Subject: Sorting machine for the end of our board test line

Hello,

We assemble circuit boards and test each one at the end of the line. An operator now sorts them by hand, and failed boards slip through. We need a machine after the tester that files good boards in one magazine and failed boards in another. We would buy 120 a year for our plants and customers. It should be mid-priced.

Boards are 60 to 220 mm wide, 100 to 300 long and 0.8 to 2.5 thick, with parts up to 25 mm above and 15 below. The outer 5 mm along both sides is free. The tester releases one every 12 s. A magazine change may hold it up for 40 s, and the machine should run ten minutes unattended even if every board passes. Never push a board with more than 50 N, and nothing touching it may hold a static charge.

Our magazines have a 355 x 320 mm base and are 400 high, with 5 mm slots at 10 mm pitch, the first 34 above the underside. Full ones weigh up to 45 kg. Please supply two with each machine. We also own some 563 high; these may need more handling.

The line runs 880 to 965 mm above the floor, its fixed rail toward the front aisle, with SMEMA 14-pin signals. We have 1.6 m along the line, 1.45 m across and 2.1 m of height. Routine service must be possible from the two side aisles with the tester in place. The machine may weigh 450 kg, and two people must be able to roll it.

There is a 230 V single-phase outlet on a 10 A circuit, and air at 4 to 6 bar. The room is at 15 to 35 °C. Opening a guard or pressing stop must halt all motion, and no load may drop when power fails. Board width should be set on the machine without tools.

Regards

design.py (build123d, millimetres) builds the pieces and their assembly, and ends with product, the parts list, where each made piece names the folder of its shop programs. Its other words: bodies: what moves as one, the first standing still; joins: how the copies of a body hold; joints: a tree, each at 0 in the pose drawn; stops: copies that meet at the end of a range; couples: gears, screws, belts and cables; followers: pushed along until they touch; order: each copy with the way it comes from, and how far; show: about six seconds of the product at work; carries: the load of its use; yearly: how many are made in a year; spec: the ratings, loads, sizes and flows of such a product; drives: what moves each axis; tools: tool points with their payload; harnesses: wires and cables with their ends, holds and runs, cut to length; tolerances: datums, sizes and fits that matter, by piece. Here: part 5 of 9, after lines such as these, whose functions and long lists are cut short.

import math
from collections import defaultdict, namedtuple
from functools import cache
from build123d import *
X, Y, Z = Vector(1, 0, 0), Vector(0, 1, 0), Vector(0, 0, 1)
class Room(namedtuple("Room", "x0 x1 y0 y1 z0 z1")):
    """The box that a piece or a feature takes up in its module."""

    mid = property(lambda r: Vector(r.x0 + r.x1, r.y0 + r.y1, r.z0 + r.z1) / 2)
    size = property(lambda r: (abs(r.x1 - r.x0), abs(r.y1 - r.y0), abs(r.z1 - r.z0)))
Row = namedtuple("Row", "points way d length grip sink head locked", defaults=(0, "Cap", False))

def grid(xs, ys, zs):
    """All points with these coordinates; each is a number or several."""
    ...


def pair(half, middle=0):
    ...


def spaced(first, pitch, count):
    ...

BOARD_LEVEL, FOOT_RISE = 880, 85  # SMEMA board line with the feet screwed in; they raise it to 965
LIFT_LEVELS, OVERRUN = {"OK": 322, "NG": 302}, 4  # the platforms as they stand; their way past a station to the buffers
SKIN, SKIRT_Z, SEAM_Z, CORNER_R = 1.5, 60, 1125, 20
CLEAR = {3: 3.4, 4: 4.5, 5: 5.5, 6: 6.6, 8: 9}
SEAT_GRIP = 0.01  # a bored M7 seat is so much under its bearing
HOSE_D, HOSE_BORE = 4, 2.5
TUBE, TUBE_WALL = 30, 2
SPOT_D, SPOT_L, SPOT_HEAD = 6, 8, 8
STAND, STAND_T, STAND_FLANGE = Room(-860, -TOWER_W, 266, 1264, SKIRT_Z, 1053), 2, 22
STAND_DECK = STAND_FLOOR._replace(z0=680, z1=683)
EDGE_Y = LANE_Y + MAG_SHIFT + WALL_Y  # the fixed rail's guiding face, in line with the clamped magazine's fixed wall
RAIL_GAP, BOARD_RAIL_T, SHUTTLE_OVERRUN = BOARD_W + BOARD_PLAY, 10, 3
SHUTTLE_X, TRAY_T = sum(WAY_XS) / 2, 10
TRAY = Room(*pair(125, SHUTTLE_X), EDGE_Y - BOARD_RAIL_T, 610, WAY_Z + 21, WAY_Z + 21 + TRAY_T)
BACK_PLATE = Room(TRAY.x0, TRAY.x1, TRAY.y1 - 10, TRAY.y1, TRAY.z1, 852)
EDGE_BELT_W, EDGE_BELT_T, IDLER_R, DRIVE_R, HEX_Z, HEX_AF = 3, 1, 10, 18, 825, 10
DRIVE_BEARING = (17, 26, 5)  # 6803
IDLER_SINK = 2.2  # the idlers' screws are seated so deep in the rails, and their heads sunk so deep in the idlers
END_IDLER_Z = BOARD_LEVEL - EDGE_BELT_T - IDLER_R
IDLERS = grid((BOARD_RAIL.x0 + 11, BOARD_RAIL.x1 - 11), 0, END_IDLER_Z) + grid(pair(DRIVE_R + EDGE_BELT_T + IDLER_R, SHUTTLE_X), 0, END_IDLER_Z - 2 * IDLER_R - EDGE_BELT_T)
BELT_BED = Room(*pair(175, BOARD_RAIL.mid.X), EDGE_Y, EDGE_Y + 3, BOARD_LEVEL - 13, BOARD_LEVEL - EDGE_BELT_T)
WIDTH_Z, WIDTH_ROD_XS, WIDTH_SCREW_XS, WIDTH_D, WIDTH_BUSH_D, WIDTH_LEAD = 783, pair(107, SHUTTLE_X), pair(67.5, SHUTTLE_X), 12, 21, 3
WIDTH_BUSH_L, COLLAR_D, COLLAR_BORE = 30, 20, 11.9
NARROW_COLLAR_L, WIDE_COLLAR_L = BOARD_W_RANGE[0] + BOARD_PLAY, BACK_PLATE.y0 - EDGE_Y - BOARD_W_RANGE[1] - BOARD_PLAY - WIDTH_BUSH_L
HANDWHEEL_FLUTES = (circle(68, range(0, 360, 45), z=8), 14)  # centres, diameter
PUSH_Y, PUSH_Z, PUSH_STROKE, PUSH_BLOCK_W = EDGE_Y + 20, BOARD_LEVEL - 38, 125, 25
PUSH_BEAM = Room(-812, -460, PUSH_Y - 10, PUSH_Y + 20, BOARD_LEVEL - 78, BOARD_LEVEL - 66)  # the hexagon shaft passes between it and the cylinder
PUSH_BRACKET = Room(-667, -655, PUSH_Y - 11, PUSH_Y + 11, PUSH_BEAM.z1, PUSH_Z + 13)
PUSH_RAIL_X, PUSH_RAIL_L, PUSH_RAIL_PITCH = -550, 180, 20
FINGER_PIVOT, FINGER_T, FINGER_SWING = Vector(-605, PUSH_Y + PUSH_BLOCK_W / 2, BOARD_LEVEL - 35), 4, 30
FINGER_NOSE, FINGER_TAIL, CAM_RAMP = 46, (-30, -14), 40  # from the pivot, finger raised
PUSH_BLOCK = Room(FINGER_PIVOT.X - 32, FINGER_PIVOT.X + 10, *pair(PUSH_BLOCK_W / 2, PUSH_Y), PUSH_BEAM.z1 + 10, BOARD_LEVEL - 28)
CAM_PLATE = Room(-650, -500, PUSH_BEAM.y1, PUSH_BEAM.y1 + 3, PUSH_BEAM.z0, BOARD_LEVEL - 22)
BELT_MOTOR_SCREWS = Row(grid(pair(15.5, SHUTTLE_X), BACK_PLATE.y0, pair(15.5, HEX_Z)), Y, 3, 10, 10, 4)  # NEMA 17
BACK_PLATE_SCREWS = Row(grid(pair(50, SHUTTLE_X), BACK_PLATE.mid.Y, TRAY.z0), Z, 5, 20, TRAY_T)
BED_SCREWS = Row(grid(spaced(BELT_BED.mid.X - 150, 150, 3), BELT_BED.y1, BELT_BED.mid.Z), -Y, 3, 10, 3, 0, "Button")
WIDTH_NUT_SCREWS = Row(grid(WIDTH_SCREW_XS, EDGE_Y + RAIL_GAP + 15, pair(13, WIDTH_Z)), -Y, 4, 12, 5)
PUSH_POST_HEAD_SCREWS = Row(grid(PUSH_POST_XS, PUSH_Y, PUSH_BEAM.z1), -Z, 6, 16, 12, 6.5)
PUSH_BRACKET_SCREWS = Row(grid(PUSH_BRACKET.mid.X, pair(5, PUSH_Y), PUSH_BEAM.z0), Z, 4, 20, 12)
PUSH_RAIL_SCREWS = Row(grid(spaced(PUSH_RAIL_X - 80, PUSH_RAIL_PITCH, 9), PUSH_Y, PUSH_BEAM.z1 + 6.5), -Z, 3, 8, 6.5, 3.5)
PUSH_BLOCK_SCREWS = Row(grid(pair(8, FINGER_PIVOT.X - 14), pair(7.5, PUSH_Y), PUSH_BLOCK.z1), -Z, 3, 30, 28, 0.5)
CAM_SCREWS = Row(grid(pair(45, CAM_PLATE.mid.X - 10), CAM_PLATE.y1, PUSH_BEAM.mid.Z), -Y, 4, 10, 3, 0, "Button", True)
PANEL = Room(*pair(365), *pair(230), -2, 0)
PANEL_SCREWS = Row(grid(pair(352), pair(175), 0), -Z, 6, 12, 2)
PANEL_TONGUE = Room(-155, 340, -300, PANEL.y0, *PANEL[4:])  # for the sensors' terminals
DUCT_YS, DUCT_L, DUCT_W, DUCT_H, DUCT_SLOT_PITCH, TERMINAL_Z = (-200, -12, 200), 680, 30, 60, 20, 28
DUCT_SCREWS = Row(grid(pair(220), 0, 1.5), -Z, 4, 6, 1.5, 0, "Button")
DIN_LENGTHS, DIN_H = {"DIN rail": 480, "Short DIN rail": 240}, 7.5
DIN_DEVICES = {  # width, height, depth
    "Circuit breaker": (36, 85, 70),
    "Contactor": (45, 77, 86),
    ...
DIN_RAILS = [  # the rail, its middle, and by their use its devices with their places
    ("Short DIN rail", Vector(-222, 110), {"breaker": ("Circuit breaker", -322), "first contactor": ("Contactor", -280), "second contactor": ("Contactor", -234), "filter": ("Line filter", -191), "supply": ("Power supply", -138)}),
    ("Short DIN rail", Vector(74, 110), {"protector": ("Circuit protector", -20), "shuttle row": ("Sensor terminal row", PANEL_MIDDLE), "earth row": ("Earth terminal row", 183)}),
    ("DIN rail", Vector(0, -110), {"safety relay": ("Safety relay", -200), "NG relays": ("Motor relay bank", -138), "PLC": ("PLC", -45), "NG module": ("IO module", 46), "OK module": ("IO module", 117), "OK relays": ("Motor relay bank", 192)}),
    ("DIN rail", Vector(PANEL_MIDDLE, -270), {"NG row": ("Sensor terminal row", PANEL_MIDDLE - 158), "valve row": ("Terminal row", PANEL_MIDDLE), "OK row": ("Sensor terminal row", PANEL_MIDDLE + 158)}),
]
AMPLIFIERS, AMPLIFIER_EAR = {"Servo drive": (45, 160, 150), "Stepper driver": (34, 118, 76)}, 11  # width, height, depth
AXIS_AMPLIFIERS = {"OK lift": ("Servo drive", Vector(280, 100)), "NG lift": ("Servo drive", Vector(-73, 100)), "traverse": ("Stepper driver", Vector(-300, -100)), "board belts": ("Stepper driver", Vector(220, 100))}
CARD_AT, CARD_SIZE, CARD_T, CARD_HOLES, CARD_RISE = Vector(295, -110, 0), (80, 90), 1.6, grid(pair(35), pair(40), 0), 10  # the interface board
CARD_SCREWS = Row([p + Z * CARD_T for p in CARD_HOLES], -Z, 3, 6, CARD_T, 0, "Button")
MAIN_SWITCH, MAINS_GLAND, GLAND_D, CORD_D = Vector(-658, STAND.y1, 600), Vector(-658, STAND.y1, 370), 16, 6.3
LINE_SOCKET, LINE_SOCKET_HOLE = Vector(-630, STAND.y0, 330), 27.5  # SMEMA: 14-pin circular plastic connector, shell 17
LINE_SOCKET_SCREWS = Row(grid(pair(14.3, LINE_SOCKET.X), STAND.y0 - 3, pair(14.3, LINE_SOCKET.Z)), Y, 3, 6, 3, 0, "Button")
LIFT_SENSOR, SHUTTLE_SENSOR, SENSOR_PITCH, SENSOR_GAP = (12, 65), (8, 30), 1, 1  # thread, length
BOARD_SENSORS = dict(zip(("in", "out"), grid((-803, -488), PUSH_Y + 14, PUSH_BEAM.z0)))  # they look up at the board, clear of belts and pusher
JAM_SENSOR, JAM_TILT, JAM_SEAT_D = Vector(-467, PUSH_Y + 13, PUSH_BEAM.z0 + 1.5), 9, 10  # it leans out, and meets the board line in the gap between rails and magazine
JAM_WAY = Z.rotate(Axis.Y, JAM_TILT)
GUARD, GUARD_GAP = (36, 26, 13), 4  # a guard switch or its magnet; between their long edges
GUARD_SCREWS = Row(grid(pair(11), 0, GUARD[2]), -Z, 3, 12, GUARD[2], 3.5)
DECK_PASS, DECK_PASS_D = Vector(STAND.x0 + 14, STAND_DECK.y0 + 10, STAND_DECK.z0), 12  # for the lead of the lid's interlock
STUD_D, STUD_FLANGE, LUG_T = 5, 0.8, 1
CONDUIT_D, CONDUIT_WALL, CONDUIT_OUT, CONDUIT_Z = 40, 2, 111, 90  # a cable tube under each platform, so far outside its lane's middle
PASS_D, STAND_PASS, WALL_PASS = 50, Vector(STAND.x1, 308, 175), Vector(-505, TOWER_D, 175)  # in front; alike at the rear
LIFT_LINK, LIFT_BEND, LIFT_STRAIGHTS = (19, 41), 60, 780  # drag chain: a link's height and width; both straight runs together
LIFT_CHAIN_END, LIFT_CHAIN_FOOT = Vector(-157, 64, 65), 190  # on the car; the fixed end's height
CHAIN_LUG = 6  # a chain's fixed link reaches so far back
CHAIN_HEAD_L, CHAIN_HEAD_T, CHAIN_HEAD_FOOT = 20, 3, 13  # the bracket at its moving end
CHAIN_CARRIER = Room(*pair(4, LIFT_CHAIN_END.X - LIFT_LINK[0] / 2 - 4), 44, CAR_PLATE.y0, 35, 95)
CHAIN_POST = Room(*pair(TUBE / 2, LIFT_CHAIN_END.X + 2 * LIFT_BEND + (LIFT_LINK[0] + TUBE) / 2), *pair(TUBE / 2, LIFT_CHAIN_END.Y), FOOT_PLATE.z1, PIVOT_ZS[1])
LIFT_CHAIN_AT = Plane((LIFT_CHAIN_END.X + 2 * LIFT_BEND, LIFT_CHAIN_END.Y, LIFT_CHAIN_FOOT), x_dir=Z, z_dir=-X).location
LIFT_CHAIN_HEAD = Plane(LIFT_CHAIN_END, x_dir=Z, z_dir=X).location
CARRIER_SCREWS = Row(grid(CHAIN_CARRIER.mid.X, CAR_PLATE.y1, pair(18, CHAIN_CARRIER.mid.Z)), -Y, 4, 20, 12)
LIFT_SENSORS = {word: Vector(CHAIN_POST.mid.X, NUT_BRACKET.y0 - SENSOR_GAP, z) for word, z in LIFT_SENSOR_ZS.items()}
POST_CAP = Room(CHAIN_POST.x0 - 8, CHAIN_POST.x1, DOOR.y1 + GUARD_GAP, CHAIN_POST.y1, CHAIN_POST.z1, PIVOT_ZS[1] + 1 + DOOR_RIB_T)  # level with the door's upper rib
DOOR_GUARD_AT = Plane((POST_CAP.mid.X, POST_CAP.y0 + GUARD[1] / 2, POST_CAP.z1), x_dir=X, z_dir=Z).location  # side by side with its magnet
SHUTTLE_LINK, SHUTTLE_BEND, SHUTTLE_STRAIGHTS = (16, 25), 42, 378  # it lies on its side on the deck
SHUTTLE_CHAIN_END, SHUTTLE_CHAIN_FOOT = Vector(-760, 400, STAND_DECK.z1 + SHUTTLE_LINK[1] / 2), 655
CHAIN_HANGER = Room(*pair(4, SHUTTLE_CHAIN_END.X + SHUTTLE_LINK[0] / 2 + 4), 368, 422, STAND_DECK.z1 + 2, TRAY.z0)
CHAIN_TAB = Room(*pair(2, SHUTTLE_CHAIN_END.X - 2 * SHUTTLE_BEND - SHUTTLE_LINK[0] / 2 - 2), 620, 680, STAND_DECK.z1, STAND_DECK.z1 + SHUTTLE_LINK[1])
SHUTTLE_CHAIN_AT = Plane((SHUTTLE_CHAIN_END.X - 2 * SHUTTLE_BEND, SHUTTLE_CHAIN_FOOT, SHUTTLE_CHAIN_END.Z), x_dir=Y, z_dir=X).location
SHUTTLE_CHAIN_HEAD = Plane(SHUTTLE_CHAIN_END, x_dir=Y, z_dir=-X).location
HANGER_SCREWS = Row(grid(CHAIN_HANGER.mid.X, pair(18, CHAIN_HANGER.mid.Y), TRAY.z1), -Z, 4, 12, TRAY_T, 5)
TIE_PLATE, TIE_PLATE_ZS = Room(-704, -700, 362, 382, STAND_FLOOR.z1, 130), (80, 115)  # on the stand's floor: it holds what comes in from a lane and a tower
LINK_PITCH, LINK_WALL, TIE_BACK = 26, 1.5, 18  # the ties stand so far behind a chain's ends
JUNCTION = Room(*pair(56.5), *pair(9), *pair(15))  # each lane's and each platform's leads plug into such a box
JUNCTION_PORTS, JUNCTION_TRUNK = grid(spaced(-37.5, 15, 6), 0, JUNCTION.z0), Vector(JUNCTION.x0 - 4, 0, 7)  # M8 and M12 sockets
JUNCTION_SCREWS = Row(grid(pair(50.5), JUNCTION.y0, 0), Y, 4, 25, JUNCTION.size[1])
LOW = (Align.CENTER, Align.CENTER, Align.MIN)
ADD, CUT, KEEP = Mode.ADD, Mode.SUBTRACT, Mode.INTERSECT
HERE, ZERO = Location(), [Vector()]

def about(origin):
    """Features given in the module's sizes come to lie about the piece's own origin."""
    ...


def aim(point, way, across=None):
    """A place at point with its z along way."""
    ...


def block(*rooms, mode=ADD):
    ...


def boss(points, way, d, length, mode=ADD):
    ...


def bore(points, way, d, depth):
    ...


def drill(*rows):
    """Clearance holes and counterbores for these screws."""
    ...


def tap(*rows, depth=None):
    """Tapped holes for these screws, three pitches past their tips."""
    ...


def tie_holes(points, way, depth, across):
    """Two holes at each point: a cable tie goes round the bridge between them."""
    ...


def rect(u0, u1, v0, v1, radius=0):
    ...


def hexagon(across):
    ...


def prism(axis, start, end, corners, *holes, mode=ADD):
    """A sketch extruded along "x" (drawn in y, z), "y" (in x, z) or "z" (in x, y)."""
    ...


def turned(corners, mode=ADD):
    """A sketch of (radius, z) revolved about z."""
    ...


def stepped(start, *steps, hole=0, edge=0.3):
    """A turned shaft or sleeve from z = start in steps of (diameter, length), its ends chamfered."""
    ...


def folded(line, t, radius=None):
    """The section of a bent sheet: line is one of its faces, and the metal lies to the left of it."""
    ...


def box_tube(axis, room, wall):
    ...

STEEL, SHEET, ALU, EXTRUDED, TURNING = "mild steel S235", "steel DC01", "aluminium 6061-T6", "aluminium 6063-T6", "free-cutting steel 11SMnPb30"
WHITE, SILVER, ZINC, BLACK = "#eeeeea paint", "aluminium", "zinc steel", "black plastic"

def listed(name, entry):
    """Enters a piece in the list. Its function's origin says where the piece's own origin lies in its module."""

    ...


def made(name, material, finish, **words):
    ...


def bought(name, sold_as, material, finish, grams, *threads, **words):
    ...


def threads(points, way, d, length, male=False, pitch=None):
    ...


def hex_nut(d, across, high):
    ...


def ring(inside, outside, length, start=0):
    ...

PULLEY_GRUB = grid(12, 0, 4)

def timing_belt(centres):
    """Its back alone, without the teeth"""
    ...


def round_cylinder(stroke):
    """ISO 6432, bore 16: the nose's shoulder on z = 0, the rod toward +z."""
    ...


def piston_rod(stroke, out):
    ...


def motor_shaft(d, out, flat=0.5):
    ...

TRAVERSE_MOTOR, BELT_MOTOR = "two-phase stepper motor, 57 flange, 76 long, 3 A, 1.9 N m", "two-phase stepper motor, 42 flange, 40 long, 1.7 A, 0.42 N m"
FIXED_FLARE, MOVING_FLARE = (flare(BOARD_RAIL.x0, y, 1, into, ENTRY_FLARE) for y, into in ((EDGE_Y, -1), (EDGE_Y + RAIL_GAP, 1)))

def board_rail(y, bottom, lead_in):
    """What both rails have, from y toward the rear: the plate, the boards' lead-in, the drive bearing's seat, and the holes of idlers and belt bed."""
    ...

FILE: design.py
@made("Moving board rail", ALU, SILVER)
def make_moving_board_rail(origin=(SHUTTLE_X, EDGE_Y + RAIL_GAP, HEX_Z)):
    with BuildPart() as part, about(origin):
        board_rail(origin[1], TRAY.z1 + 4, MOVING_FLARE)
        bore(grid(WIDTH_SCREW_XS, origin[1], WIDTH_Z), Y, 18.2, 10)
        bore(grid(WIDTH_ROD_XS, origin[1], WIDTH_Z), Y, WIDTH_BUSH_D - SEAT_GRIP, 10)
        tap(WIDTH_NUT_SCREWS, depth=10)
        bore([p + Y * origin[1] for p in IDLERS], Y, 6.1, IDLER_SINK)
    return part.part


@made("Shuttle back plate", ALU, SILVER)
def make_shuttle_back_plate(origin=BACK_PLATE.mid):
    with BuildPart() as part, about(origin):
        block(BACK_PLATE)
        bore(grid(WIDTH_SCREW_XS, BACK_PLATE.y0, WIDTH_Z), Y, 12, 10)
        bore(grid(WIDTH_ROD_XS, BACK_PLATE.y0, WIDTH_Z), Y, WIDTH_D, 6)
        bore(grid(SHUTTLE_X, BACK_PLATE.y0, HEX_Z), Y, 22.1, 10)
        drill(BELT_MOTOR_SCREWS)
        tap(BACK_PLATE_SCREWS)
    return part.part


WIDTH_SPAN = BACK_PLATE.y0 - EDGE_Y


@made("Width rod", "hardened shaft steel", "chrome")
def make_width_rod():
    with BuildPart() as part:
        stepped(-6, (WIDTH_D - 0.02, WIDTH_SPAN + 11.8))
    return part.part


@bought("Width bush", "linear ball bush 12 x 21 x 30, standard, 410 N", "bearing steel", "ground steel", 32)
def make_width_bush():
    return ring(WIDTH_D + 0.02, WIDTH_BUSH_D, WIDTH_BUSH_L)


@made("Narrow stop collar", "acetal (POM)", "white plastic")
def make_narrow_stop_collar():
    return ring(COLLAR_BORE, COLLAR_D, NARROW_COLLAR_L)


@made("Wide stop collar", "acetal (POM)", "white plastic")
def make_wide_stop_collar():
    return ring(COLLAR_BORE, COLLAR_D, WIDE_COLLAR_L)


WIDTH_SCREW = "lead screw Tr12 x 3 with flanged bronze nut, ends turned to 8"


@bought("Width screw", WIDTH_SCREW, "steel C45", "bright steel", 240)
def make_width_screw():
    with BuildPart() as part:
        stepped(-10, (8, 12.1), (WIDTH_D, WIDTH_SPAN - 4.2), (8, 54.1))
        block((3.5, 5, -4, 4, WIDTH_SPAN + 12, WIDTH_SPAN + 52), mode=CUT)
    return part.part


@bought("Width nut", WIDTH_SCREW, "bronze CuSn12", "bronze", 42)
def make_width_nut():
    with BuildPart() as part:
        stepped(0, (18, 10), (34, 5), (18, 9), hole=WIDTH_D + 0.1)
        Box(22, 34, 60, mode=KEEP)
        bore(grid(0, pair(13), 10), Z, CLEAR[4], 5)
    return part.part


@bought("Width belt", "timing belt HTD 5M, 9 wide, endless, 370 long", "rubber CR", "black rubber", 13)
def make_width_belt():
    return timing_belt(WIDTH_SCREW_XS[1] - WIDTH_SCREW_XS[0])


@made("Handwheel", ALU, "#202020 anodised aluminium")
def make_handwheel():
    with BuildPart() as part:
        stepped(0, (24, 8), (60, 10), hole=8, edge=1)
        bore(HANDWHEEL_FLUTES[0], Z, HANDWHEEL_FLUTES[1], 10)
        bore(PULLEY_GRUB, -X, 4, 12)
    return part.part


@bought("Board belt motor", BELT_MOTOR, "laminated steel", "black paint", 280, threads(grid(pair(15.5), pair(15.5), 0), -Z, 3, 4.5))
def make_board_belt_motor():
    with BuildPart() as part:
        prism("z", -40, 0, rect(*pair(21.15), *pair(21.15), 5))
        boss(ZERO, Z, 22, 2)
        bore(grid(pair(15.5), pair(15.5), 0), -Z, 3, 4.5)
        bore(grid(0, 0, -12), Z, 5.1, 14)
    return part.part


@bought("Board belt motor shaft", BELT_MOTOR, "stainless steel 303", "ground steel", 6)
def make_board_belt_motor_shaft():
    return motor_shaft(5, 24)


SLEEVE_GRUBS, HEXAGON_FLAT = grid(8, 0, (18, 31)), Room(3.5, 5, -4, 4, 20, 36)  # from the motor's face


@made("Shaft sleeve", TURNING, "blackened steel")
def make_shaft_sleeve():
    with BuildPart() as part:
        stepped(12, (16, 25), hole=5)
        bore(grid(0, 0, 25), Z, 8, 12)
        bore(SLEEVE_GRUBS, -X, 4, 8)
    return part.part


@made("Hexagon shaft", "stainless steel 303", "stainless steel")
def make_hexagon_shaft():
    with BuildPart() as part:
        stepped(25.5, (7.97, 12.5))
        prism("z", 37, TRAY.size[1], hexagon(HEX_AF))
        block(HEXAGON_FLAT, mode=CUT)
    return part.part


@made("Drive pulley", ALU, SILVER)
def make_drive_pulley():
    """z = 0 on the rail's guiding face; its hub runs in the rail's bearing and slides on the hexagon."""
    with BuildPart() as part:
        stepped(-8, (DRIVE_BEARING[0] + 0.01, 8), (19.5, 0.4), (2 * DRIVE_R, 3.4), (2 * DRIVE_R + 3, 1.2))
        prism("z", -8, 5, hexagon(HEX_AF + 0.1), mode=CUT)
    return part.part


@made("Belt idler", "acetal (POM) ESD", BLACK)
def make_belt_idler():
    with BuildPart() as part:
        stepped(0.1, (2 * IDLER_R, 3.7), (2 * IDLER_R + 1.6, 1.1), hole=6.1, edge=0.2)
        bore([Z * 4.9], -Z, 10.4, IDLER_SINK)  # for the screw's head
    return part.part


@bought("Shoulder screw", "low-head shoulder screw 6 x 5, M4", "stainless steel", "stainless steel", 3, threads(ZERO, -Z, 4, 7, True))
def make_shoulder_screw():
    with BuildPart() as part:
        stepped(-7, (4, 7), (6, 5), (10, 2))
        prism("z", 4.5, 7, hexagon(3), mode=CUT)
    return part.part


@made("Belt bed", "UHMW-PE ESD", BLACK)
def make_belt_bed(origin=BELT_BED.mid):
    with BuildPart() as part, about(origin):
        block(BELT_BED)
        drill(BED_SCREWS)
    return part.part


def edge_belt_side(t):
    """The belt's inside, or with its thickness t its outside."""
    r, neck, wrap_r = IDLER_R + t, DRIVE_R + t, IDLER_R + EDGE_BELT_T - t
    x0, x1, low = IDLERS[0].X - r, IDLERS[1].X + r, END_IDLER_Z - r
    drop = [(SHUTTLE_X - neck, low, wrap_r), (SHUTTLE_X - neck, HEX_Z - neck, neck), (SHUTTLE_X + neck, HEX_Z - neck, neck), (SHUTTLE_X + neck, low, wrap_r)]
    return [(x0, low, r), *drop, (x1, low, r), (x1, END_IDLER_Z + r, r), (x0, END_IDLER_Z + r, r)]

@bought("Edge belt", "elastic antistatic flat belt 3 x 1, endless, 975 long as stretched on", "rubber PU", "#1d8a70 rubber", 4)
def make_edge_belt(origin=(SHUTTLE_X, 0, HEX_Z)):
    with BuildPart() as part, about(origin):
        prism("y", *pair(EDGE_BELT_W / 2), edge_belt_side(EDGE_BELT_T), edge_belt_side(0))
    return part.part


@made("Pusher post", ALU, SILVER)
def make_pusher_post():
    length = PUSH_BEAM.z0 - TRAY.z1
    with BuildPart() as part:
        stepped(0, (20, length))
        bore(grid(0, 0, (0, length - 16)), Z, 6, 16)
    return part.part


@made("Pusher beam", ALU, SILVER)
def make_pusher_beam(origin=PUSH_BEAM.mid):
    with BuildPart() as part, about(origin):
        block(PUSH_BEAM)
        drill(PUSH_POST_HEAD_SCREWS, PUSH_BRACKET_SCREWS)
        tap(PUSH_RAIL_SCREWS, CAM_SCREWS)
        bore(BOARD_SENSORS.values(), Z, SPOT_D, PUSH_BEAM.size[2])
        bore([JAM_SENSOR], JAM_WAY, SPOT_D, PUSH_BEAM.size[2])
        bore([JAM_SENSOR], -JAM_WAY, JAM_SEAT_D, SPOT_HEAD)
    return part.part


@made("Pusher bracket", ALU, SILVER)
def make_pusher_bracket(origin=PUSH_BRACKET.mid):
    with BuildPart() as part, about(origin):
        block(PUSH_BRACKET)
        bore(grid(PUSH_BRACKET.x0, PUSH_Y, PUSH_Z), X, 16, 12)  # M16 x 1.5 for the cylinder's nose
        tap(PUSH_BRACKET_SCREWS)
    return part.part


PUSH_CYLINDER, PUSH_ROD_OUT = "round air cylinder 16 x 125, magnetic piston, flow controls, rubber cushions, 121 N at 6 bar", PUSH_BLOCK.x0 - PUSH_BRACKET.x0 + 10
PUSH_GUIDE, PUSH_CARRIAGE_X = "profile rail and carriage miniature 9, long, 180 long, 2.55 kN", FINGER_PIVOT.X - 14 - PUSH_RAIL_X


@bought("Pusher cylinder", PUSH_CYLINDER, "stainless steel", "stainless steel", 115, threads(ZERO, Z, 16, 12, True, 1.5))
def make_pusher_cylinder():
    return round_cylinder(PUSH_STROKE)


@bought("Pusher cylinder rod", PUSH_CYLINDER, "stainless steel", "chrome", 45, threads(grid(0, 0, PUSH_ROD_OUT), -Z, 6, 16, True))
def make_pusher_cylinder_rod():
    return piston_rod(PUSH_STROKE, PUSH_ROD_OUT)


@bought("Pusher rail", PUSH_GUIDE, "bearing steel", "ground steel", 68)
def make_pusher_rail():
    with BuildPart() as part:
        Box(PUSH_RAIL_L, 9, 6.5, align=LOW)
        block(*[(*pair(PUSH_RAIL_L / 2), *pair(0.8, y), 3.5, 5) for y in pair(4.5)], mode=CUT)
        with about((PUSH_RAIL_X, PUSH_Y, PUSH_BEAM.z1)):
            drill(PUSH_RAIL_SCREWS)
    return part.part


@bought("Pusher carriage", PUSH_GUIDE, "bearing steel", "ground steel", 26, threads(grid(pair(8, PUSH_CARRIAGE_X), pair(7.5), 10), -Z, 3, 3))
def make_pusher_carriage():
    half = [(10, 10), (10, 2), (4.55, 2), (4.55, 3.55), (3.75, 3.55), (3.75, 4.95), (4.55, 4.95), (4.55, 6.7)]
    with BuildPart() as part:
        prism("x", *pair(19.95, PUSH_CARRIAGE_X), half + [(-y, z) for y, z in half[::-1]])
        bore(grid(pair(8, PUSH_CARRIAGE_X), pair(7.5), 10), -Z, 3, 3)
    return part.part


@made("Pusher block", ALU, "#202020 anodised aluminium", threads=threads([Vector(PUSH_BLOCK.x0, PUSH_Y, PUSH_Z) - PUSH_BLOCK.mid], X, 6, 12))
def make_pusher_block(origin=PUSH_BLOCK.mid):
    with BuildPart() as part, about(origin):
        block(PUSH_BLOCK)
        bore(grid(PUSH_BLOCK.x0, PUSH_Y, PUSH_Z), X, 6, 14)
        bore([FINGER_PIVOT], -Y, 4, 20)
        drill(PUSH_BLOCK_SCREWS)
    return part.part


@made("Pusher finger", "stainless steel 304", "stainless steel")
def make_pusher_finger():
    """Raised, about its pivot. Sunk, its back lies level, 21 below the board."""
    (tx, tz), nose = FINGER_TAIL, BOARD_LEVEL + 1 - FINGER_PIVOT.Z
    with BuildPart() as part:
        prism("y", 0.5, 0.5 + FINGER_T, [(tx - 4, tz - 9, 4), (8, -6, 6), (24, 20, 6), (FINGER_NOSE, nose - 5, 1), (FINGER_NOSE, nose + 4, 1), (FINGER_NOSE - 4, nose + 4, 2), (-6, 12, 6), (tx - 9, tz + 3, 4)])
        bore(ZERO, Y, 6.1, 5)
        bore(grid(tx, 0, tz), Y, 4, 5)
    return part.part


@listed("Cam pin", {"bought": "ISO2338 4x12"})
def make_cam_pin():
    with BuildPart() as part:
        stepped(0, (4, 12))
    return part.part


FINGER_AT = Pos(FINGER_PIVOT) * Rot(0, FINGER_SWING, 0)  # sunk below the board


@made("Pusher cam", "stainless steel 304", "stainless steel")
def make_pusher_cam(origin=CAM_PLATE.mid):
    """Its slot draws the finger's tail down as the pusher sets out, and holds the finger up."""
    start, low = (FINGER_AT * Pos(FINGER_TAIL[0], 0, FINGER_TAIL[1])).position, FINGER_PIVOT.Z + FINGER_TAIL[1]
    c, half = CAM_PLATE, 2.4
    track = [(start.X - 5, start.Z - half), (start.X + 3, start.Z - half), (start.X + CAM_RAMP, low - half), (start.X + PUSH_STROKE + 7, low - half)]
    with BuildPart() as part, about(origin):
        prism("y", c.y0, c.y1, rect(c.x0, c.x1, c.z0, c.z1, 2), folded(track, 2 * half))
        drill(CAM_SCREWS)
    return part.part


# ======================================================================== Electrics


def din_screws(name):
    return Row(grid(pair(DIN_LENGTHS[name] * 3 / 8), 0, 1), -Z, 4, 6, 1, 0, "Button")


def amplifier_screws(name):
    return Row(grid(0, pair(AMPLIFIERS[name][1] / 2 - 5), 3), -Z, 4, 8, 3, 0, "Button")


@made("Mounting plate", "galvanised steel DX51D", ZINC)
def make_mounting_plate():
    t, (first, *others) = PANEL_TONGUE, rect(*PANEL[:4], 4)
    with BuildPart() as part:
        prism("z", PANEL.z0, PANEL.z1, [first, (t.x0, t.y1, 2), (t.x0, t.y0, 4), (t.x1, t.y0, 4), (t.x1, t.y1, 2), *others])
        bore([CARD_AT + p for p in CARD_HOLES], -Z, CARD_SCREWS.d, PANEL.size[2])
        drill(PANEL_SCREWS)
        with Locations(*grid(0, DUCT_YS, 0)):
            tap(DUCT_SCREWS)
        for name, place, _ in DIN_RAILS:
            with Locations(place):
                tap(din_screws(name))
        for name, place in AXIS_AMPLIFIERS.values():
            with Locations(place):
                tap(amplifier_screws(name))
    return part.part


@made("Plate bar", STEEL, WHITE)
def make_plate_bar():
    with BuildPart() as part:
        block((*pair(10), *pair(190), PANEL.z0 - 12, PANEL.z0))
        with Locations(-X * PANEL_SCREWS.points[0].X):
            tap(PANEL_SCREWS)
    return part.part


def top_hat_rail(name):
    with BuildPart() as part:
        prism("x", *pair(DIN_LENGTHS[name] / 2), folded([(-17.5, 6.5), (-13.5, 6.5), (-13.5, 0), (13.5, 0), (13.5, 6.5), (17.5, 6.5)], 1, 0.5))
        drill(din_screws(name))
    return part.part


@bought("DIN rail", "top-hat rail 35 x 7.5, 480 long", "mild steel", ZINC, 160)
def make_din_rail():
    return top_hat_rail("DIN rail")


@bought("Short DIN rail", "top-hat rail 35 x 7.5, 240 long", "mild steel", ZINC, 80)
def make_short_din_rail():
    return top_hat_rail("Short DIN rail")


DUCT_BEAD = (0.6, 2)  # on the fingers' tips: proud, high


@bought("Wiring duct", "slotted wiring duct 30 x 60, 680 long", "PVC", "grey plastic", 210)
def make_wiring_duct():
    w, (proud, high) = DUCT_W / 2, DUCT_BEAD
    with BuildPart() as part:
        prism("x", *pair(DUCT_L / 2), folded([(-w, DUCT_H), (-w, 0), (w, 0), (w, DUCT_H)], 1.5, 0.5))
        block(*[(*pair(DUCT_L / 2), *pair(proud, y), DUCT_H - high, DUCT_H) for y in pair(w)])
        with Locations(*grid(spaced(DUCT_SLOT_PITCH - DUCT_L / 2, DUCT_SLOT_PITCH, DUCT_L // DUCT_SLOT_PITCH - 1), 0, 12)):
            Box(12, DUCT_W + 2 * proud, DUCT_H, align=LOW, mode=CUT)
        drill(DUCT_SCREWS)
    return part.part


@bought("Duct cover", "cover for wiring duct 30, 680 long", "PVC", "grey plastic", 55, flexible=True)
def make_duct_cover():
    """Its barbs catch under the beads of the duct's fingers."""
    w, (proud, high) = DUCT_W / 2, DUCT_BEAD
    half = [(w + proud, 0), (w + proud, -high), (w, -high), (w + proud, -2 * high), (w + proud + 1, -2 * high), (w + proud + 1, 1.2, 1)]
    with BuildPart() as part:
        prism("x", *pair(DUCT_L / 2), half + [(-y, *rest) for y, *rest in half[::-1]])
    return part.part


def din_case(name):
    """It clips on a 35 mm rail whose face lies on z = 0."""
    width, height, depth = DIN_DEVICES[name]
    half = [(17.5, 0), (17.5, -1), (17, -1), (17.8, -3), (height / 2, -3), (height / 2, 0.65 * depth), (0.3 * height, 0.65 * depth), (0.3 * height, depth)]
    count = max(int(width / 12), 2)
    with BuildPart() as part:
        prism("x", *pair(width / 2), half + [(-y, z) for y, z in half[::-1]])
        bore(grid(spaced((1 / count - 1) * width / 2, width / count, count), pair(0.4 * height), 0.65 * depth), -Z, 4, 5)  # terminal screws
    return part.part


def amplifier(name):
    width, height, depth = AMPLIFIERS[name]
    with BuildPart() as part:
        Box(width, height, 3, align=LOW)
        Box(width, height - 2 * AMPLIFIER_EAR, depth, align=LOW)
        block(*[(width / 2 - 6, width / 2, *pair(height / 2), *pair(3, z)) for z in range(10, depth - 20, 10)], mode=CUT)  # between the heat sink's fins
        block((*pair(width / 4), *pair(6, height / 4), depth - 1, depth), mode=CUT)  # the status window
        drill(amplifier_screws(name))
    return part.part


@bought("Circuit breaker", "miniature circuit breaker 2-pole C6, 230 V", "PA6", "white plastic", 220)
def make_circuit_breaker():
    return din_case("Circuit breaker")


@bought("Contactor", "contactor 9 A, coil 24 V", "PA6", "grey plastic", 320)
def make_contactor():
    return din_case("Contactor")


@bought("Power supply", "rail power supply 230 V to 24 V, 360 W", "aluminium", SILVER, 1000)
def make_power_supply():
    return din_case("Power supply")


@bought("Safety relay", "two-channel safety relay 24 V with contact block, seven contacts 6 A", "PA6", "yellow plastic", 360)
def make_safety_relay():
    return din_case("Safety relay")


@bought("Motor relay bank", "relay module, 6 changeover relays 6 A, each with a 2 A fuse, coils 24 V", "PA6", "blue plastic", 220)
def make_motor_relay_bank():
    return din_case("Motor relay bank")


@bought("PLC", "programmable controller 24 V 12 W, 14 inputs, 10 outputs, four pulse axes", "PC-ABS V0", "dark grey plastic", 420)
def make_plc():
    return din_case("PLC")


@bought("IO module", "controller extension 24 V, 16 inputs, 24 outputs", "PC-ABS V0", "dark grey plastic", 310)
def make_io_module():
    return din_case("IO module")


@bought("Terminal row", "13 two-level rail terminals 1.5 mm2 with end stops", "PA6", "grey plastic", 120)
def make_terminal_row():
    return din_case("Terminal row")


@bought("Earth terminal row", "four earth terminals 2.5 mm2 with four clamps each, their feet bonded to the rail", "PA6", "#8fb52c plastic", 60)
def make_earth_terminal_row():
    return din_case("Earth terminal row")


@bought("Sensor terminal row", "24 three-level sensor terminals with bridges and end stops", "PA6", "grey plastic", 300)
def make_sensor_terminal_row():
    return din_case("Sensor terminal row")


@bought("Line filter", "rail-mounted mains filter for drives, 250 V 6 A", "aluminium", SILVER, 280)
def make_line_filter():
    return din_case("Line filter")


@bought("Circuit protector", "electronic circuit protector 24 V, three channels of 2 A and three of 6 A, signal contact and remote reset", "PA6", "grey plastic", 200)
def make_circuit_protector():
    return din_case("Circuit protector")


@made("Interface board", "FR4", "green plastic")
def make_interface_board():
    """It parts the line's signals from the controller: one relay each for machine ready, board available and board failed."""
    with BuildPart() as part:
        prism("z", 0, CARD_T, rect(*pair(CARD_SIZE[0] / 2), *pair(CARD_SIZE[1] / 2)))
        drill(CARD_SCREWS)
    return part.part


@bought("Board standoff", "brass hexagon standoff M3 x 10, male and female", "brass", "brass", 2, threads(ZERO, -Z, 3, 6, True), threads([Z * CARD_RISE], -Z, 3, 6))
def make_board_standoff():
    with BuildPart() as part:
        prism("z", 0, CARD_RISE, hexagon(5.5))
        boss(ZERO, -Z, 3, 6)
        bore([Z * CARD_RISE], -Z, 3, 6)
    return part.part


ISOLATOR, ISOLATOR_THREAD = "rotary main switch, 2-pole, 20 A 400 V, lockable, for a 22 hole", (grid(0, 0, -STAND_T), -Z, 22, 10)


@bought("Main switch plate", ISOLATOR, "PA6", "#d8c020 plastic", 25, threads(*ISOLATOR_THREAD, True, 1.5))
def make_main_switch_plate():
    with BuildPart() as part:
        prism("z", 0, 6, rect(-24, 24, -24, 24, 4))
        boss(ZERO, -Z, 22, STAND_T + 10)
        bore([Z * 6], -Z, 8.1, 16)
    return part.part


@bought("Main switch handle", ISOLATOR, "PA6", "#d0282a plastic", 14)
def make_main_switch_handle():
    with BuildPart() as part:
        stepped(-9, (8, 15), (36, 5))
        prism("z", 11, 27, rect(-5, 5, -18, 18, 3))
    return part.part


@bought("Main switch contacts", ISOLATOR, "PA6", "grey plastic", 110, threads(*ISOLATOR_THREAD, False, 1.5))
def make_main_switch_contacts():
    with BuildPart() as part:
        prism("z", -56, -STAND_T, rect(-22, 22, -22, 22, 4))
        bore(*ISOLATOR_THREAD)
    return part.part


@bought("Mains gland", "cable gland M16 x 1.5, clamped on a cord of 6.3", "PA6", "grey plastic", 8, threads(ZERO, -Z, GLAND_D, 9, True, 1.5))
def make_mains_gland():
    with BuildPart() as part:
        turned([(0, -9), (GLAND_D / 2, -9), (GLAND_D / 2, 9), (9, 9), (9, 23, 4), (0, 23)])
        with Locations((0, 0, 0), (0, 0, 10)):
            prism("z", 0, 5, hexagon(19))
        bore([Z * 23], -Z, CORD_D, 32)
    return part.part


@bought("Gland nut", "lock nut for cable gland M16 x 1.5", "PA6", "grey plastic", 2, threads(ZERO, Z, GLAND_D, 5, False, 1.5))
def make_gland_nut():
    return hex_nut(GLAND_D, 22, 5)


@bought("Line socket", "circular plastic flange socket, shell 17, 14 contacts, for SMEMA", "PA6", BLACK, 18)
def make_line_socket(origin=LINE_SOCKET):
    with BuildPart() as part, about(origin):
        with Locations(aim(LINE_SOCKET, -Y)):
            stepped(-12, (LINE_SOCKET_HOLE - 0.5, 27))
            prism("z", 0, LINE_SOCKET_SCREWS.grip, rect(-18, 18, -18, 18, 3))
            bore([Z * 15], -Z, 22, 8)
            bore(grid(spaced(-6, 4, 4), pair(2), 7) + grid(spaced(-4, 4, 3), pair(6), 7), -Z, 2.4, 6)
        drill(LINE_SOCKET_SCREWS)
    return part.part


@bought("Servo drive", "servo drive 0.4 kW, 230 V, with built-in braking resistor", "PC-ABS V0", "dark grey plastic", 900)
def make_servo_drive():
    return amplifier("Servo drive")


@bought("Stepper driver", "stepper driver 24 V, 4.2 A", "aluminium", "black paint", 280)
def make_stepper_driver():
    return amplifier("Stepper driver")


def open_grommet(sheet, d=PASS_D):
    with BuildPart() as part:
        stepped(-sheet - 2, (d + 1.2, 2), (d, sheet), (d + 5, 2), hole=d - 4)
    return part.part


@bought("Deck grommet", "open rubber grommet for a 12 mm hole in 3 sheet", "rubber", "black rubber", 0.7)
def make_deck_grommet():
    return open_grommet(STAND_DECK.size[2], DECK_PASS_D)


@bought("Conduit bush", "rubber end sleeve for steel conduit 40", "rubber", "black rubber", 2.5)
def make_conduit_bush():
    with BuildPart() as part:
        stepped(-3, (CONDUIT_D + 4, 5), hole=CONDUIT_D - 2 * CONDUIT_WALL - 0.5)
        bore(ZERO, -Z, CONDUIT_D - 1, 3)
    return part.part


@bought("Wall grommet", "open rubber grommet for a 50 mm hole in 1.5 sheet", "rubber", "black rubber", 2.5)
def make_wall_grommet():
    return open_grommet(SKIN)


@bought("Stand grommet", "open rubber grommet for a 50 mm hole in 2 sheet", "rubber", "black rubber", 2.5)
def make_stand_grommet():
    return open_grommet(STAND_T)


def chain_screws(link):
    return Row(grid(4, pair(link[1] // 4), LINK_WALL - link[0] / 2), -Z, 3, 6, LINK_WALL, 0, "Button")


def chain_head_screws(link):
    return Row(grid(pair(5, CHAIN_HEAD_L / 2), -link[1] / 2 - CHAIN_HEAD_FOOT + 5, CHAIN_HEAD_T - link[0] / 2), -Z, 3, 8, CHAIN_HEAD_T)


def drag_chain(link, radius, straights, lead):
    """From its fixed end along +x, round toward +z, and back to its moving end at x = lead; one body as it lies"""
    bend = (straights + lead) / 2

    def band(high, wide, mode):
        outer, inner = radius + high / 2, radius - high / 2
        outside = [(-CHAIN_LUG, radius - outer), (bend + outer, radius - outer, outer), (bend + outer, radius + outer, outer), (lead, radius + outer)]
        inside = [(lead, radius + inner), (bend + inner, radius + inner, inner), (bend + inner, radius - inner, inner), (-CHAIN_LUG, radius - inner)]
        prism("y", *pair(wide / 2), outside + inside, mode=mode)

    with BuildPart() as part:
        band(*link, ADD)
        band(link[0] - 2 * LINK_WALL, link[1] - 3 * LINK_WALL, CUT)
        across = pair(link[1] / 2 - 1.5 * LINK_WALL)
        gaps = [(x, x + LINK_PITCH / 2, *across, -radius, 3 * radius) for x in range(LINK_PITCH, int(bend - LINK_PITCH / 2), LINK_PITCH)]
        block((-CHAIN_LUG, 14, *across, 0, radius), *gaps, mode=CUT)
        drill(chain_screws(link))
    return part.part


def chain_bracket(link):
    """The angle on the side of a drag chain's last link."""
    side, (low, high) = -link[1] / 2, pair(link[0] / 2)
    cheek, toe = side - CHAIN_HEAD_T, side - CHAIN_HEAD_FOOT
    with BuildPart() as part:
        prism("x", 0, CHAIN_HEAD_L, [(side, low), (side, high), (cheek, high), (cheek, low + CHAIN_HEAD_T, 1), (toe, low + CHAIN_HEAD_T), (toe, low)])
        drill(chain_head_screws(link))
    return part.part


LIFT_CHAIN = "band energy chain 16 x 36 inside, R 60, 970 long, with its end bracket riveted on"
SHUTTLE_CHAIN = "band energy chain 13 x 20 inside, R 42, 510 long, with its end bracket riveted on"


@bought("Lift chain bracket", LIFT_CHAIN, "PA6", BLACK, 2)
def make_lift_chain_bracket():
    return chain_bracket(LIFT_LINK)


@bought("Shuttle chain bracket", SHUTTLE_CHAIN, "PA6", BLACK, 1.7)
def make_shuttle_chain_bracket():
    return chain_bracket(SHUTTLE_LINK)


def lift_chain(name):
    return drag_chain(LIFT_LINK, LIFT_BEND, LIFT_STRAIGHTS, LIFT_LEVELS[name] + LIFT_CHAIN_END.Z - LIFT_CHAIN_FOOT)


@bought("OK drag chain", LIFT_CHAIN, "PA6", BLACK, 190, flexible=True)
def make_ok_drag_chain():
    return lift_chain("OK")


@bought("NG drag chain", LIFT_CHAIN, "PA6", BLACK, 190, flexible=True)
def make_ng_drag_chain():
    return lift_chain("NG")


@bought("Shuttle drag chain", SHUTTLE_CHAIN, "PA6", BLACK, 79, flexible=True)
def make_shuttle_drag_chain():
    return drag_chain(SHUTTLE_LINK, SHUTTLE_BEND, SHUTTLE_STRAIGHTS, SHUTTLE_CHAIN_END.Y - SHUTTLE_CHAIN_FOOT)


@made("Chain post", STEEL, WHITE)
def make_chain_post(origin=CHAIN_POST.mid):
    with BuildPart() as part, about(origin):
        box_tube("z", CHAIN_POST, TUBE_WALL)
        with Locations(LIFT_CHAIN_AT):
            tap(chain_screws(LIFT_LINK))
        bore(LIFT_SENSORS.values(), -Y, *LIFT_SENSOR)
    return part.part


@made("Post cap", STEEL, WHITE)
def make_post_cap(origin=POST_CAP.mid):
    with BuildPart() as part, about(origin):
        block(POST_CAP)
        with Locations(DOOR_GUARD_AT):
            tap(GUARD_SCREWS, depth=POST_CAP.size[2])
    return part.part


@made("Chain carrier", ALU, SILVER)
def make_chain_carrier(origin=CHAIN_CARRIER.mid):
    with BuildPart() as part, about(origin):
        block(CHAIN_CARRIER)
        tie_holes(grid(CHAIN_CARRIER.x0, LIFT_CHAIN_END.Y, LIFT_CHAIN_END.Z - TIE_BACK), X, CHAIN_CARRIER.size[0], Y)
        tap(CARRIER_SCREWS)
        with Locations(LIFT_CHAIN_HEAD):
            tap(chain_head_screws(LIFT_LINK), depth=CHAIN_CARRIER.size[0])
    return part.part


@made("Chain tab", STEEL, WHITE)
def make_chain_tab(origin=CHAIN_TAB.mid):
    with BuildPart() as part, about(origin):
        block(CHAIN_TAB)
        tie_holes(grid(CHAIN_TAB.x0, SHUTTLE_CHAIN_FOOT - TIE_BACK, SHUTTLE_CHAIN_END.Z), X, CHAIN_TAB.size[0], Z)
        with Locations(SHUTTLE_CHAIN_AT):
            tap(chain_screws(SHUTTLE_LINK))
    return part.part


@made("Tie plate", STEEL, WHITE)
def make_tie_plate(origin=TIE_PLATE.mid):
    with BuildPart() as part, about(origin):
        block(TIE_PLATE)
        tie_holes(grid(TIE_PLATE.x0, TIE_PLATE.mid.Y, TIE_PLATE_ZS), X, TIE_PLATE.size[0], Z)
    return part.part


@made("Chain hanger", ALU, SILVER)
def make_chain_hanger(origin=CHAIN_HANGER.mid):
    with BuildPart() as part, about(origin):
        block(CHAIN_HANGER)
        tie_holes(grid(CHAIN_HANGER.x0, SHUTTLE_CHAIN_END.Y - TIE_BACK, SHUTTLE_CHAIN_END.Z), X, CHAIN_HANGER.size[0], Z)
        tap(HANGER_SCREWS)
        with Locations(SHUTTLE_CHAIN_HEAD):
            tap(chain_head_screws(SHUTTLE_LINK), depth=CHAIN_HANGER.size[0])
    return part.part


# ======================================================================== Sensors, interlocks and earthing


def barrel_sensor(d, length):
    """Its face on z = 0, its lead toward +z."""
    with BuildPart() as part:
        stepped(0, (d - 1.5, 2), (d, length - 2))
    return part.part


def barrel_thread(d, length):
    return threads([Z * 2], Z, d, length - 2, True, SENSOR_PITCH)


@bought("Lift sensor", "inductive sensor M12 x 65, 4 mm on all metals, PNP 24 V, with lead", "brass", "nickel", 32, barrel_thread(*LIFT_SENSOR))
def make_lift_sensor():
    return barrel_sensor(*LIFT_SENSOR)


@bought("Lift sensor nut", "sensor lock nut M12 x 1", "brass", "nickel", 4, threads(ZERO, Z, LIFT_SENSOR[0], 4, False, SENSOR_PITCH))
def make_lift_sensor_nut():
    return hex_nut(LIFT_SENSOR[0], 17, 4)


@bought("Shuttle sensor", "inductive home and limit sensor M8 x 30, long range, 4 mm on all metals, PNP 24 V, with lead", "brass", "nickel", 10, barrel_thread(*SHUTTLE_SENSOR))
def make_shuttle_sensor():
    return barrel_sensor(*SHUTTLE_SENSOR)


@bought("Shuttle sensor nut", "sensor lock nut M8 x 1", "brass", "nickel", 3, threads(ZERO, Z, SHUTTLE_SENSOR[0], 4, False, SENSOR_PITCH))
def make_shuttle_sensor_nut():
    return hex_nut(SHUTTLE_SENSOR[0], 13, 4)


SPOT_THREAD = threads(ZERO, -Z, SPOT_D, SPOT_L, True)


def spot_sensor():
    with BuildPart() as part:
        prism("z", 0, SPOT_HEAD, hexagon(SPOT_HEAD))
        boss(ZERO, -Z, SPOT_D, SPOT_L)
    return part.part


@bought("Board sensor", "right-angle photoelectric sensor M6, diffuse, narrow beam, 100 mm, PNP 24 V, with lead", "stainless steel", "stainless steel", 6, SPOT_THREAD)
def make_board_sensor():
    return spot_sensor()


@bought("Jam sensor", "right-angle photoelectric sensor M6, narrow beam, background suppression at 75 mm, PNP 24 V, with lead", "stainless steel", "stainless steel", 6, SPOT_THREAD)
def make_jam_sensor():
    return spot_sensor()


@bought("Junction box", "passive distribution box, six M8 sockets with two signals each, M12 17-pin trunk socket, 24 V, 1.5 A a pin", "PBT-GF30", BLACK, 95)
def make_junction_box():
    with BuildPart() as part:
        prism("y", JUNCTION.y0, JUNCTION.y1, rect(JUNCTION.x0, JUNCTION.x1, JUNCTION.z0, JUNCTION.z1, 2))
        boss([JUNCTION_TRUNK], X, 12, JUNCTION.x0 - JUNCTION_TRUNK.X)
        bore(JUNCTION_PORTS, Z, 8, 7)
        drill(JUNCTION_SCREWS)
    return part.part


@bought("Transfer sensor", "right-angle photoelectric sensor M6, diffuse, 50 mm, PNP 24 V, with lead", "stainless steel", "stainless steel", 6, SPOT_THREAD)
def make_transfer_sensor():
    return spot_sensor()


REED = Room(-3, 3, -15.5, -9, -11, 11)


@bought("Reed switch", "cylinder reed switch 24 V with snap-on clip for bore 16, with lead", "PA6", BLACK, 6)
def make_reed_switch():
    with BuildPart() as part:
        stepped(-6, (19.5, 12), hole=17.5)
        block(Room(-10, 0, *pair(8.1), -6, 6), mode=CUT)  # the clip's mouth
        block(REED)
    return part.part


def guard_case():
    with BuildPart() as part:
        prism("z", 0, GUARD[2], rect(*pair(GUARD[0] / 2), *pair(GUARD[1] / 2), 2))
        drill(GUARD_SCREWS)
    return part.part


@bought("Interlock switch", "coded magnetic safety switch 36 x 26 x 13, two contacts 24 V, with lead", "PA6-GF30", "#c0281e plastic", 25)
def make_interlock_switch():
    return guard_case()


@bought("Interlock actuator", "coded actuator 36 x 26 x 13 for a safety switch", "PA6-GF30", "#c0281e plastic", 20)
def make_interlock_actuator():
    return guard_case()


@bought("Earth stud", "earthing weld stud M5 x 10 with 13 mm contact flange, steel 4.8", "mild steel", "copper", 2, threads([Z * STUD_FLANGE], Z, STUD_D, 10, True))
def make_earth_stud():
    with BuildPart() as part:
        stepped(0, (13, STUD_FLANGE), (STUD_D, 10), edge=0.2)
    return part.part


@bought("Earth nut", "lock nut with toothed, serrated flange DIN 6923 M5", "mild steel", ZINC, 1.8, threads(ZERO, Z, STUD_D, 5))
def make_earth_nut():
    with BuildPart() as part:
        turned([(0, 0), (5.9, 0), (5.9, 1), (3.9, 1.8), (0, 1.8)])
        prism("z", 0, 5, hexagon(8))
        bore(ZERO, Z, STUD_D, 5)
    return part.part


# ======================================================================== Putting it together

PLACES, BODIES = defaultdict(list), defaultdict(list, frame=[])
JOINS, JOINTS, COUPLES, DRIVES, STOPS, FOLLOWERS, TOOLS, HARNESSES = [], [], [], [], [], [], [], []
PORTS = {}  # by joint or station: where its cables and hoses end
DEVICES = {}  # by their use: the copy on the mounting plate, and the room of its case
SCREW_STANDARDS = {"Cap": ("ISO4762", "blackened steel"), "Button": ("ISO7380", "stainless steel"), "Hexagon": ("ISO4017", ZINC), "Set": ("ISO4026", "blackened steel")}
SWAP = Rot(0, 0, 180)


def at_each(points, way=Z):
    return [aim(p, way) for p in points]


def join(how, copies, *others):
    JOINS.extend([a, b, how] for a in ([copies] if isinstance(copies, str) else copies) for b in others)


def drive(joint, by, rated, peak, speed, **words):
    DRIVES.append({"joint": joint, "by": by[:2], "rated": rated, "peak": peak, "speed": speed, **words})


def couple(follows, driver, between, **words):
    COUPLES.append({"follows": follows, "drive": driver, "between": between, **words})


def net(name):
    return name.upper().replace(" ", "_")


def nets(name, *words):
    return [net(f"{name} {word}") for word in words]


CORE_COLOURS = """white brown green yellow grey pink blue red black violet grey-pink red-blue white-green brown-green white-yellow yellow-brown
white-grey grey-brown white-pink pink-brown white-blue brown-blue white-red brown-red"""  # DIN 47100


def cable(kind, amps, cores, colours=CORE_COLOURS):
    return {"kind": kind, "cores": [(core, colour, amps) for core, colour in zip(cores, colours.split())]}


def sensor_lead(name):
    return cable("3x0.14 flex cable", 0.03, ["+24V", "0V", net(name)], "brown blue black")


def contact_lead(name):
    return cable("2x0.14 flex cable", 0.01, ["+24V", net(name)], "brown blue")


def guard_channels(k):
    return [f"GUARD_A{k}", f"GUARD_B{k}"]


def guard_contacts(name):
    """For each channel, the nets before and behind this guard's contact."""
    return list(zip(guard_channels(GUARDS.index(name)), guard_channels(GUARDS.index(name) + 1)))


def guard_lead(name):
    return cable("4x0.25 cable", 0.05, sum(guard_contacts(name), ()))


def gearmotor_cable(name, kind="2x0.5 flex cable", amps=1.3):
    return cable(kind, amps, nets(name, "in", "out"), "red black")


def stepper_cable(name, kind, amps):
    return cable(kind, amps, nets(name, "A1", "A2", "B1", "B2"), "black green red blue")


def m8_pins(lead):
    signals = iter(M8_SIGNALS)
    return [M8_RAILS.get(core) or next(signals) for core, *_ in lead["cores"]]


def trunk_cable(*leads):
    """From a junction box to the stand: a core for each net of the leads that plug into its sockets in turn."""
    cores, amps = {}, defaultdict(float)
    for k, lead in enumerate(leads):
        for (core, _, current), pin in zip(lead["cores"], m8_pins(lead)):
            cores[TRUNK_PINS[pin] + k * len(M8_SIGNALS) * (pin in M8_SIGNALS)] = core
            amps[core] += current
    pins = sorted(cores)
    return {"kind": "12x0.25 flex cable", "pins": pins, "cores": [(cores[pin], colour, round(amps[cores[pin]], 2)) for pin, colour in zip(pins, CORE_COLOURS.split())]}


HOSE, SUPPLY_HOSE = ({"kind": f"black PU hose {d}x{clear}", "d": d, "colour": "black"} for d, clear in ((HOSE_D, HOSE_BORE), (6, 4)))
GUARDS = ("stop button", "OK door", "lid", "OK edge", "NG edge", "NG door")  # in series, on two channels
LAMP_NETS = nets("lamp", "red", "amber", "green", "buzzer")
CLAMP_COILS = [f"{clamp} {way}" for clamp in ("upper", "lower", "side", "top") for way in ("clamp", "open")]
VALVE_NETS = {"OK": ["DUMP_VALVE", "AIR_PRESSURE", *nets("OK valve", "gate", *CLAMP_COILS)], "NG": nets("pusher valve", "push", "return") + nets("NG valve", "gate", *CLAMP_COILS)}  # by module
SHUTTLE_SIGNALS = ("board in", "board out", "board jam", "pusher back", "pusher out")
PLUG_LENGTHS = {"RJ45": 22, "D-sub 25": 34, "pluggable 5.08 2": 10, "ring M5": 11, "M8 4": 30, "M12 17": 40}
M8_RAILS, M8_SIGNALS = {"+24V": 1, "0V": 3}, (4, 2)  # IEC 60947-5-2; the rails are common to all sockets of a junction box
TRUNK_PINS = {1: 1, 3: 2, 4: 3, 2: 4}  # by the pins of its first socket; the other sockets' signals follow
SLEEVED, TIED, DRESSED = {"cover": "sleeve"}, {"cover": "ties"}, {"dressed": True}


def harness(name, nodes, runs, lines, wires=()):
    """nodes: ends and holds by name. runs: names and points in turn, cut to the length of that way; last, how it is laid. lines: (cable or hose, from, to)."""
    pins = defaultdict(int)

    def stations(stop):
        node = nodes[stop] if isinstance(stop, str) else {"at": stop}
        return [Vector(node["at"]) + Vector(node.get("out", (0, 0, 0))) * (PLUG_LENGTHS.get(node.get("by"), 0) + straight) for straight in (0, 8, 0)]

    def cut(run):
        run, words = (run[:-1], run[-1]) if isinstance(run[-1], dict) else (run, {})
        named, via = [k for k, stop in enumerate(run) if isinstance(stop, str)], []
        for start, end in zip(named, named[1:]):
            way = [p for stop in run[start : end + 1] for p in stations(stop)]
            way = way[:2] + way[3:-3] + way[-2:]
            length = round(sum((b - a).length for a, b in zip(way, way[1:])), 2)
            corners = 4 * (end - start - 1) if "dressed" in words else 8 * (length > 1000)  # what rounding them saves
            via += [run[start], math.ceil(length) - corners, *run[start + 1 : end]]
        return {"via": via + run[-1:], **words}

    def next_pin(end, kind):
        plug, k = nodes[end].get("by"), pins[end]
        pins[end] += 1
        return str(m8_pins(kind)[k] if plug == "M8 4" else kind["pins"][k] if plug == "M12 17" else k + 1)

    def pinned(kind, start, end):
        cores = [[core, *(next_pin(at, kind) for at in (start, end)), colour, amps] for core, colour, amps in kind.get("cores", ())]
        return {**{key: kind[key] for key in kind if key != "pins"}, **({"cores": cores} if cores else {}), "from": start, "to": end}

    ends = {key: node for key, node in nodes.items() if "out" in node or node.get("by") == "strip"}
    HARNESSES.append({
        "name": name,
        "after": "Valve manifold-1",
        "ends": ends,
        "holds": {key: node for key, node in nodes.items() if key not in ends},
        "runs": [run if isinstance(run, dict) else cut(run) for run in runs],
        "cables": [pinned(*line) for line in lines],
        **({"wires": list(wires)} if wires else {}),
    })

def lay(name, kind, start, points, end, **ties):
    """One cable or hose from end to end."""
    harness(name, {"a": start, "b": end, **ties}, [["a", *points, "b"]], [(kind, "a", "b")])


def chain_run(radius, straights):
    return {"via": ["foot", round(straights + math.pi * radius + 2 * TIE_BACK), "head"], "chain": True}
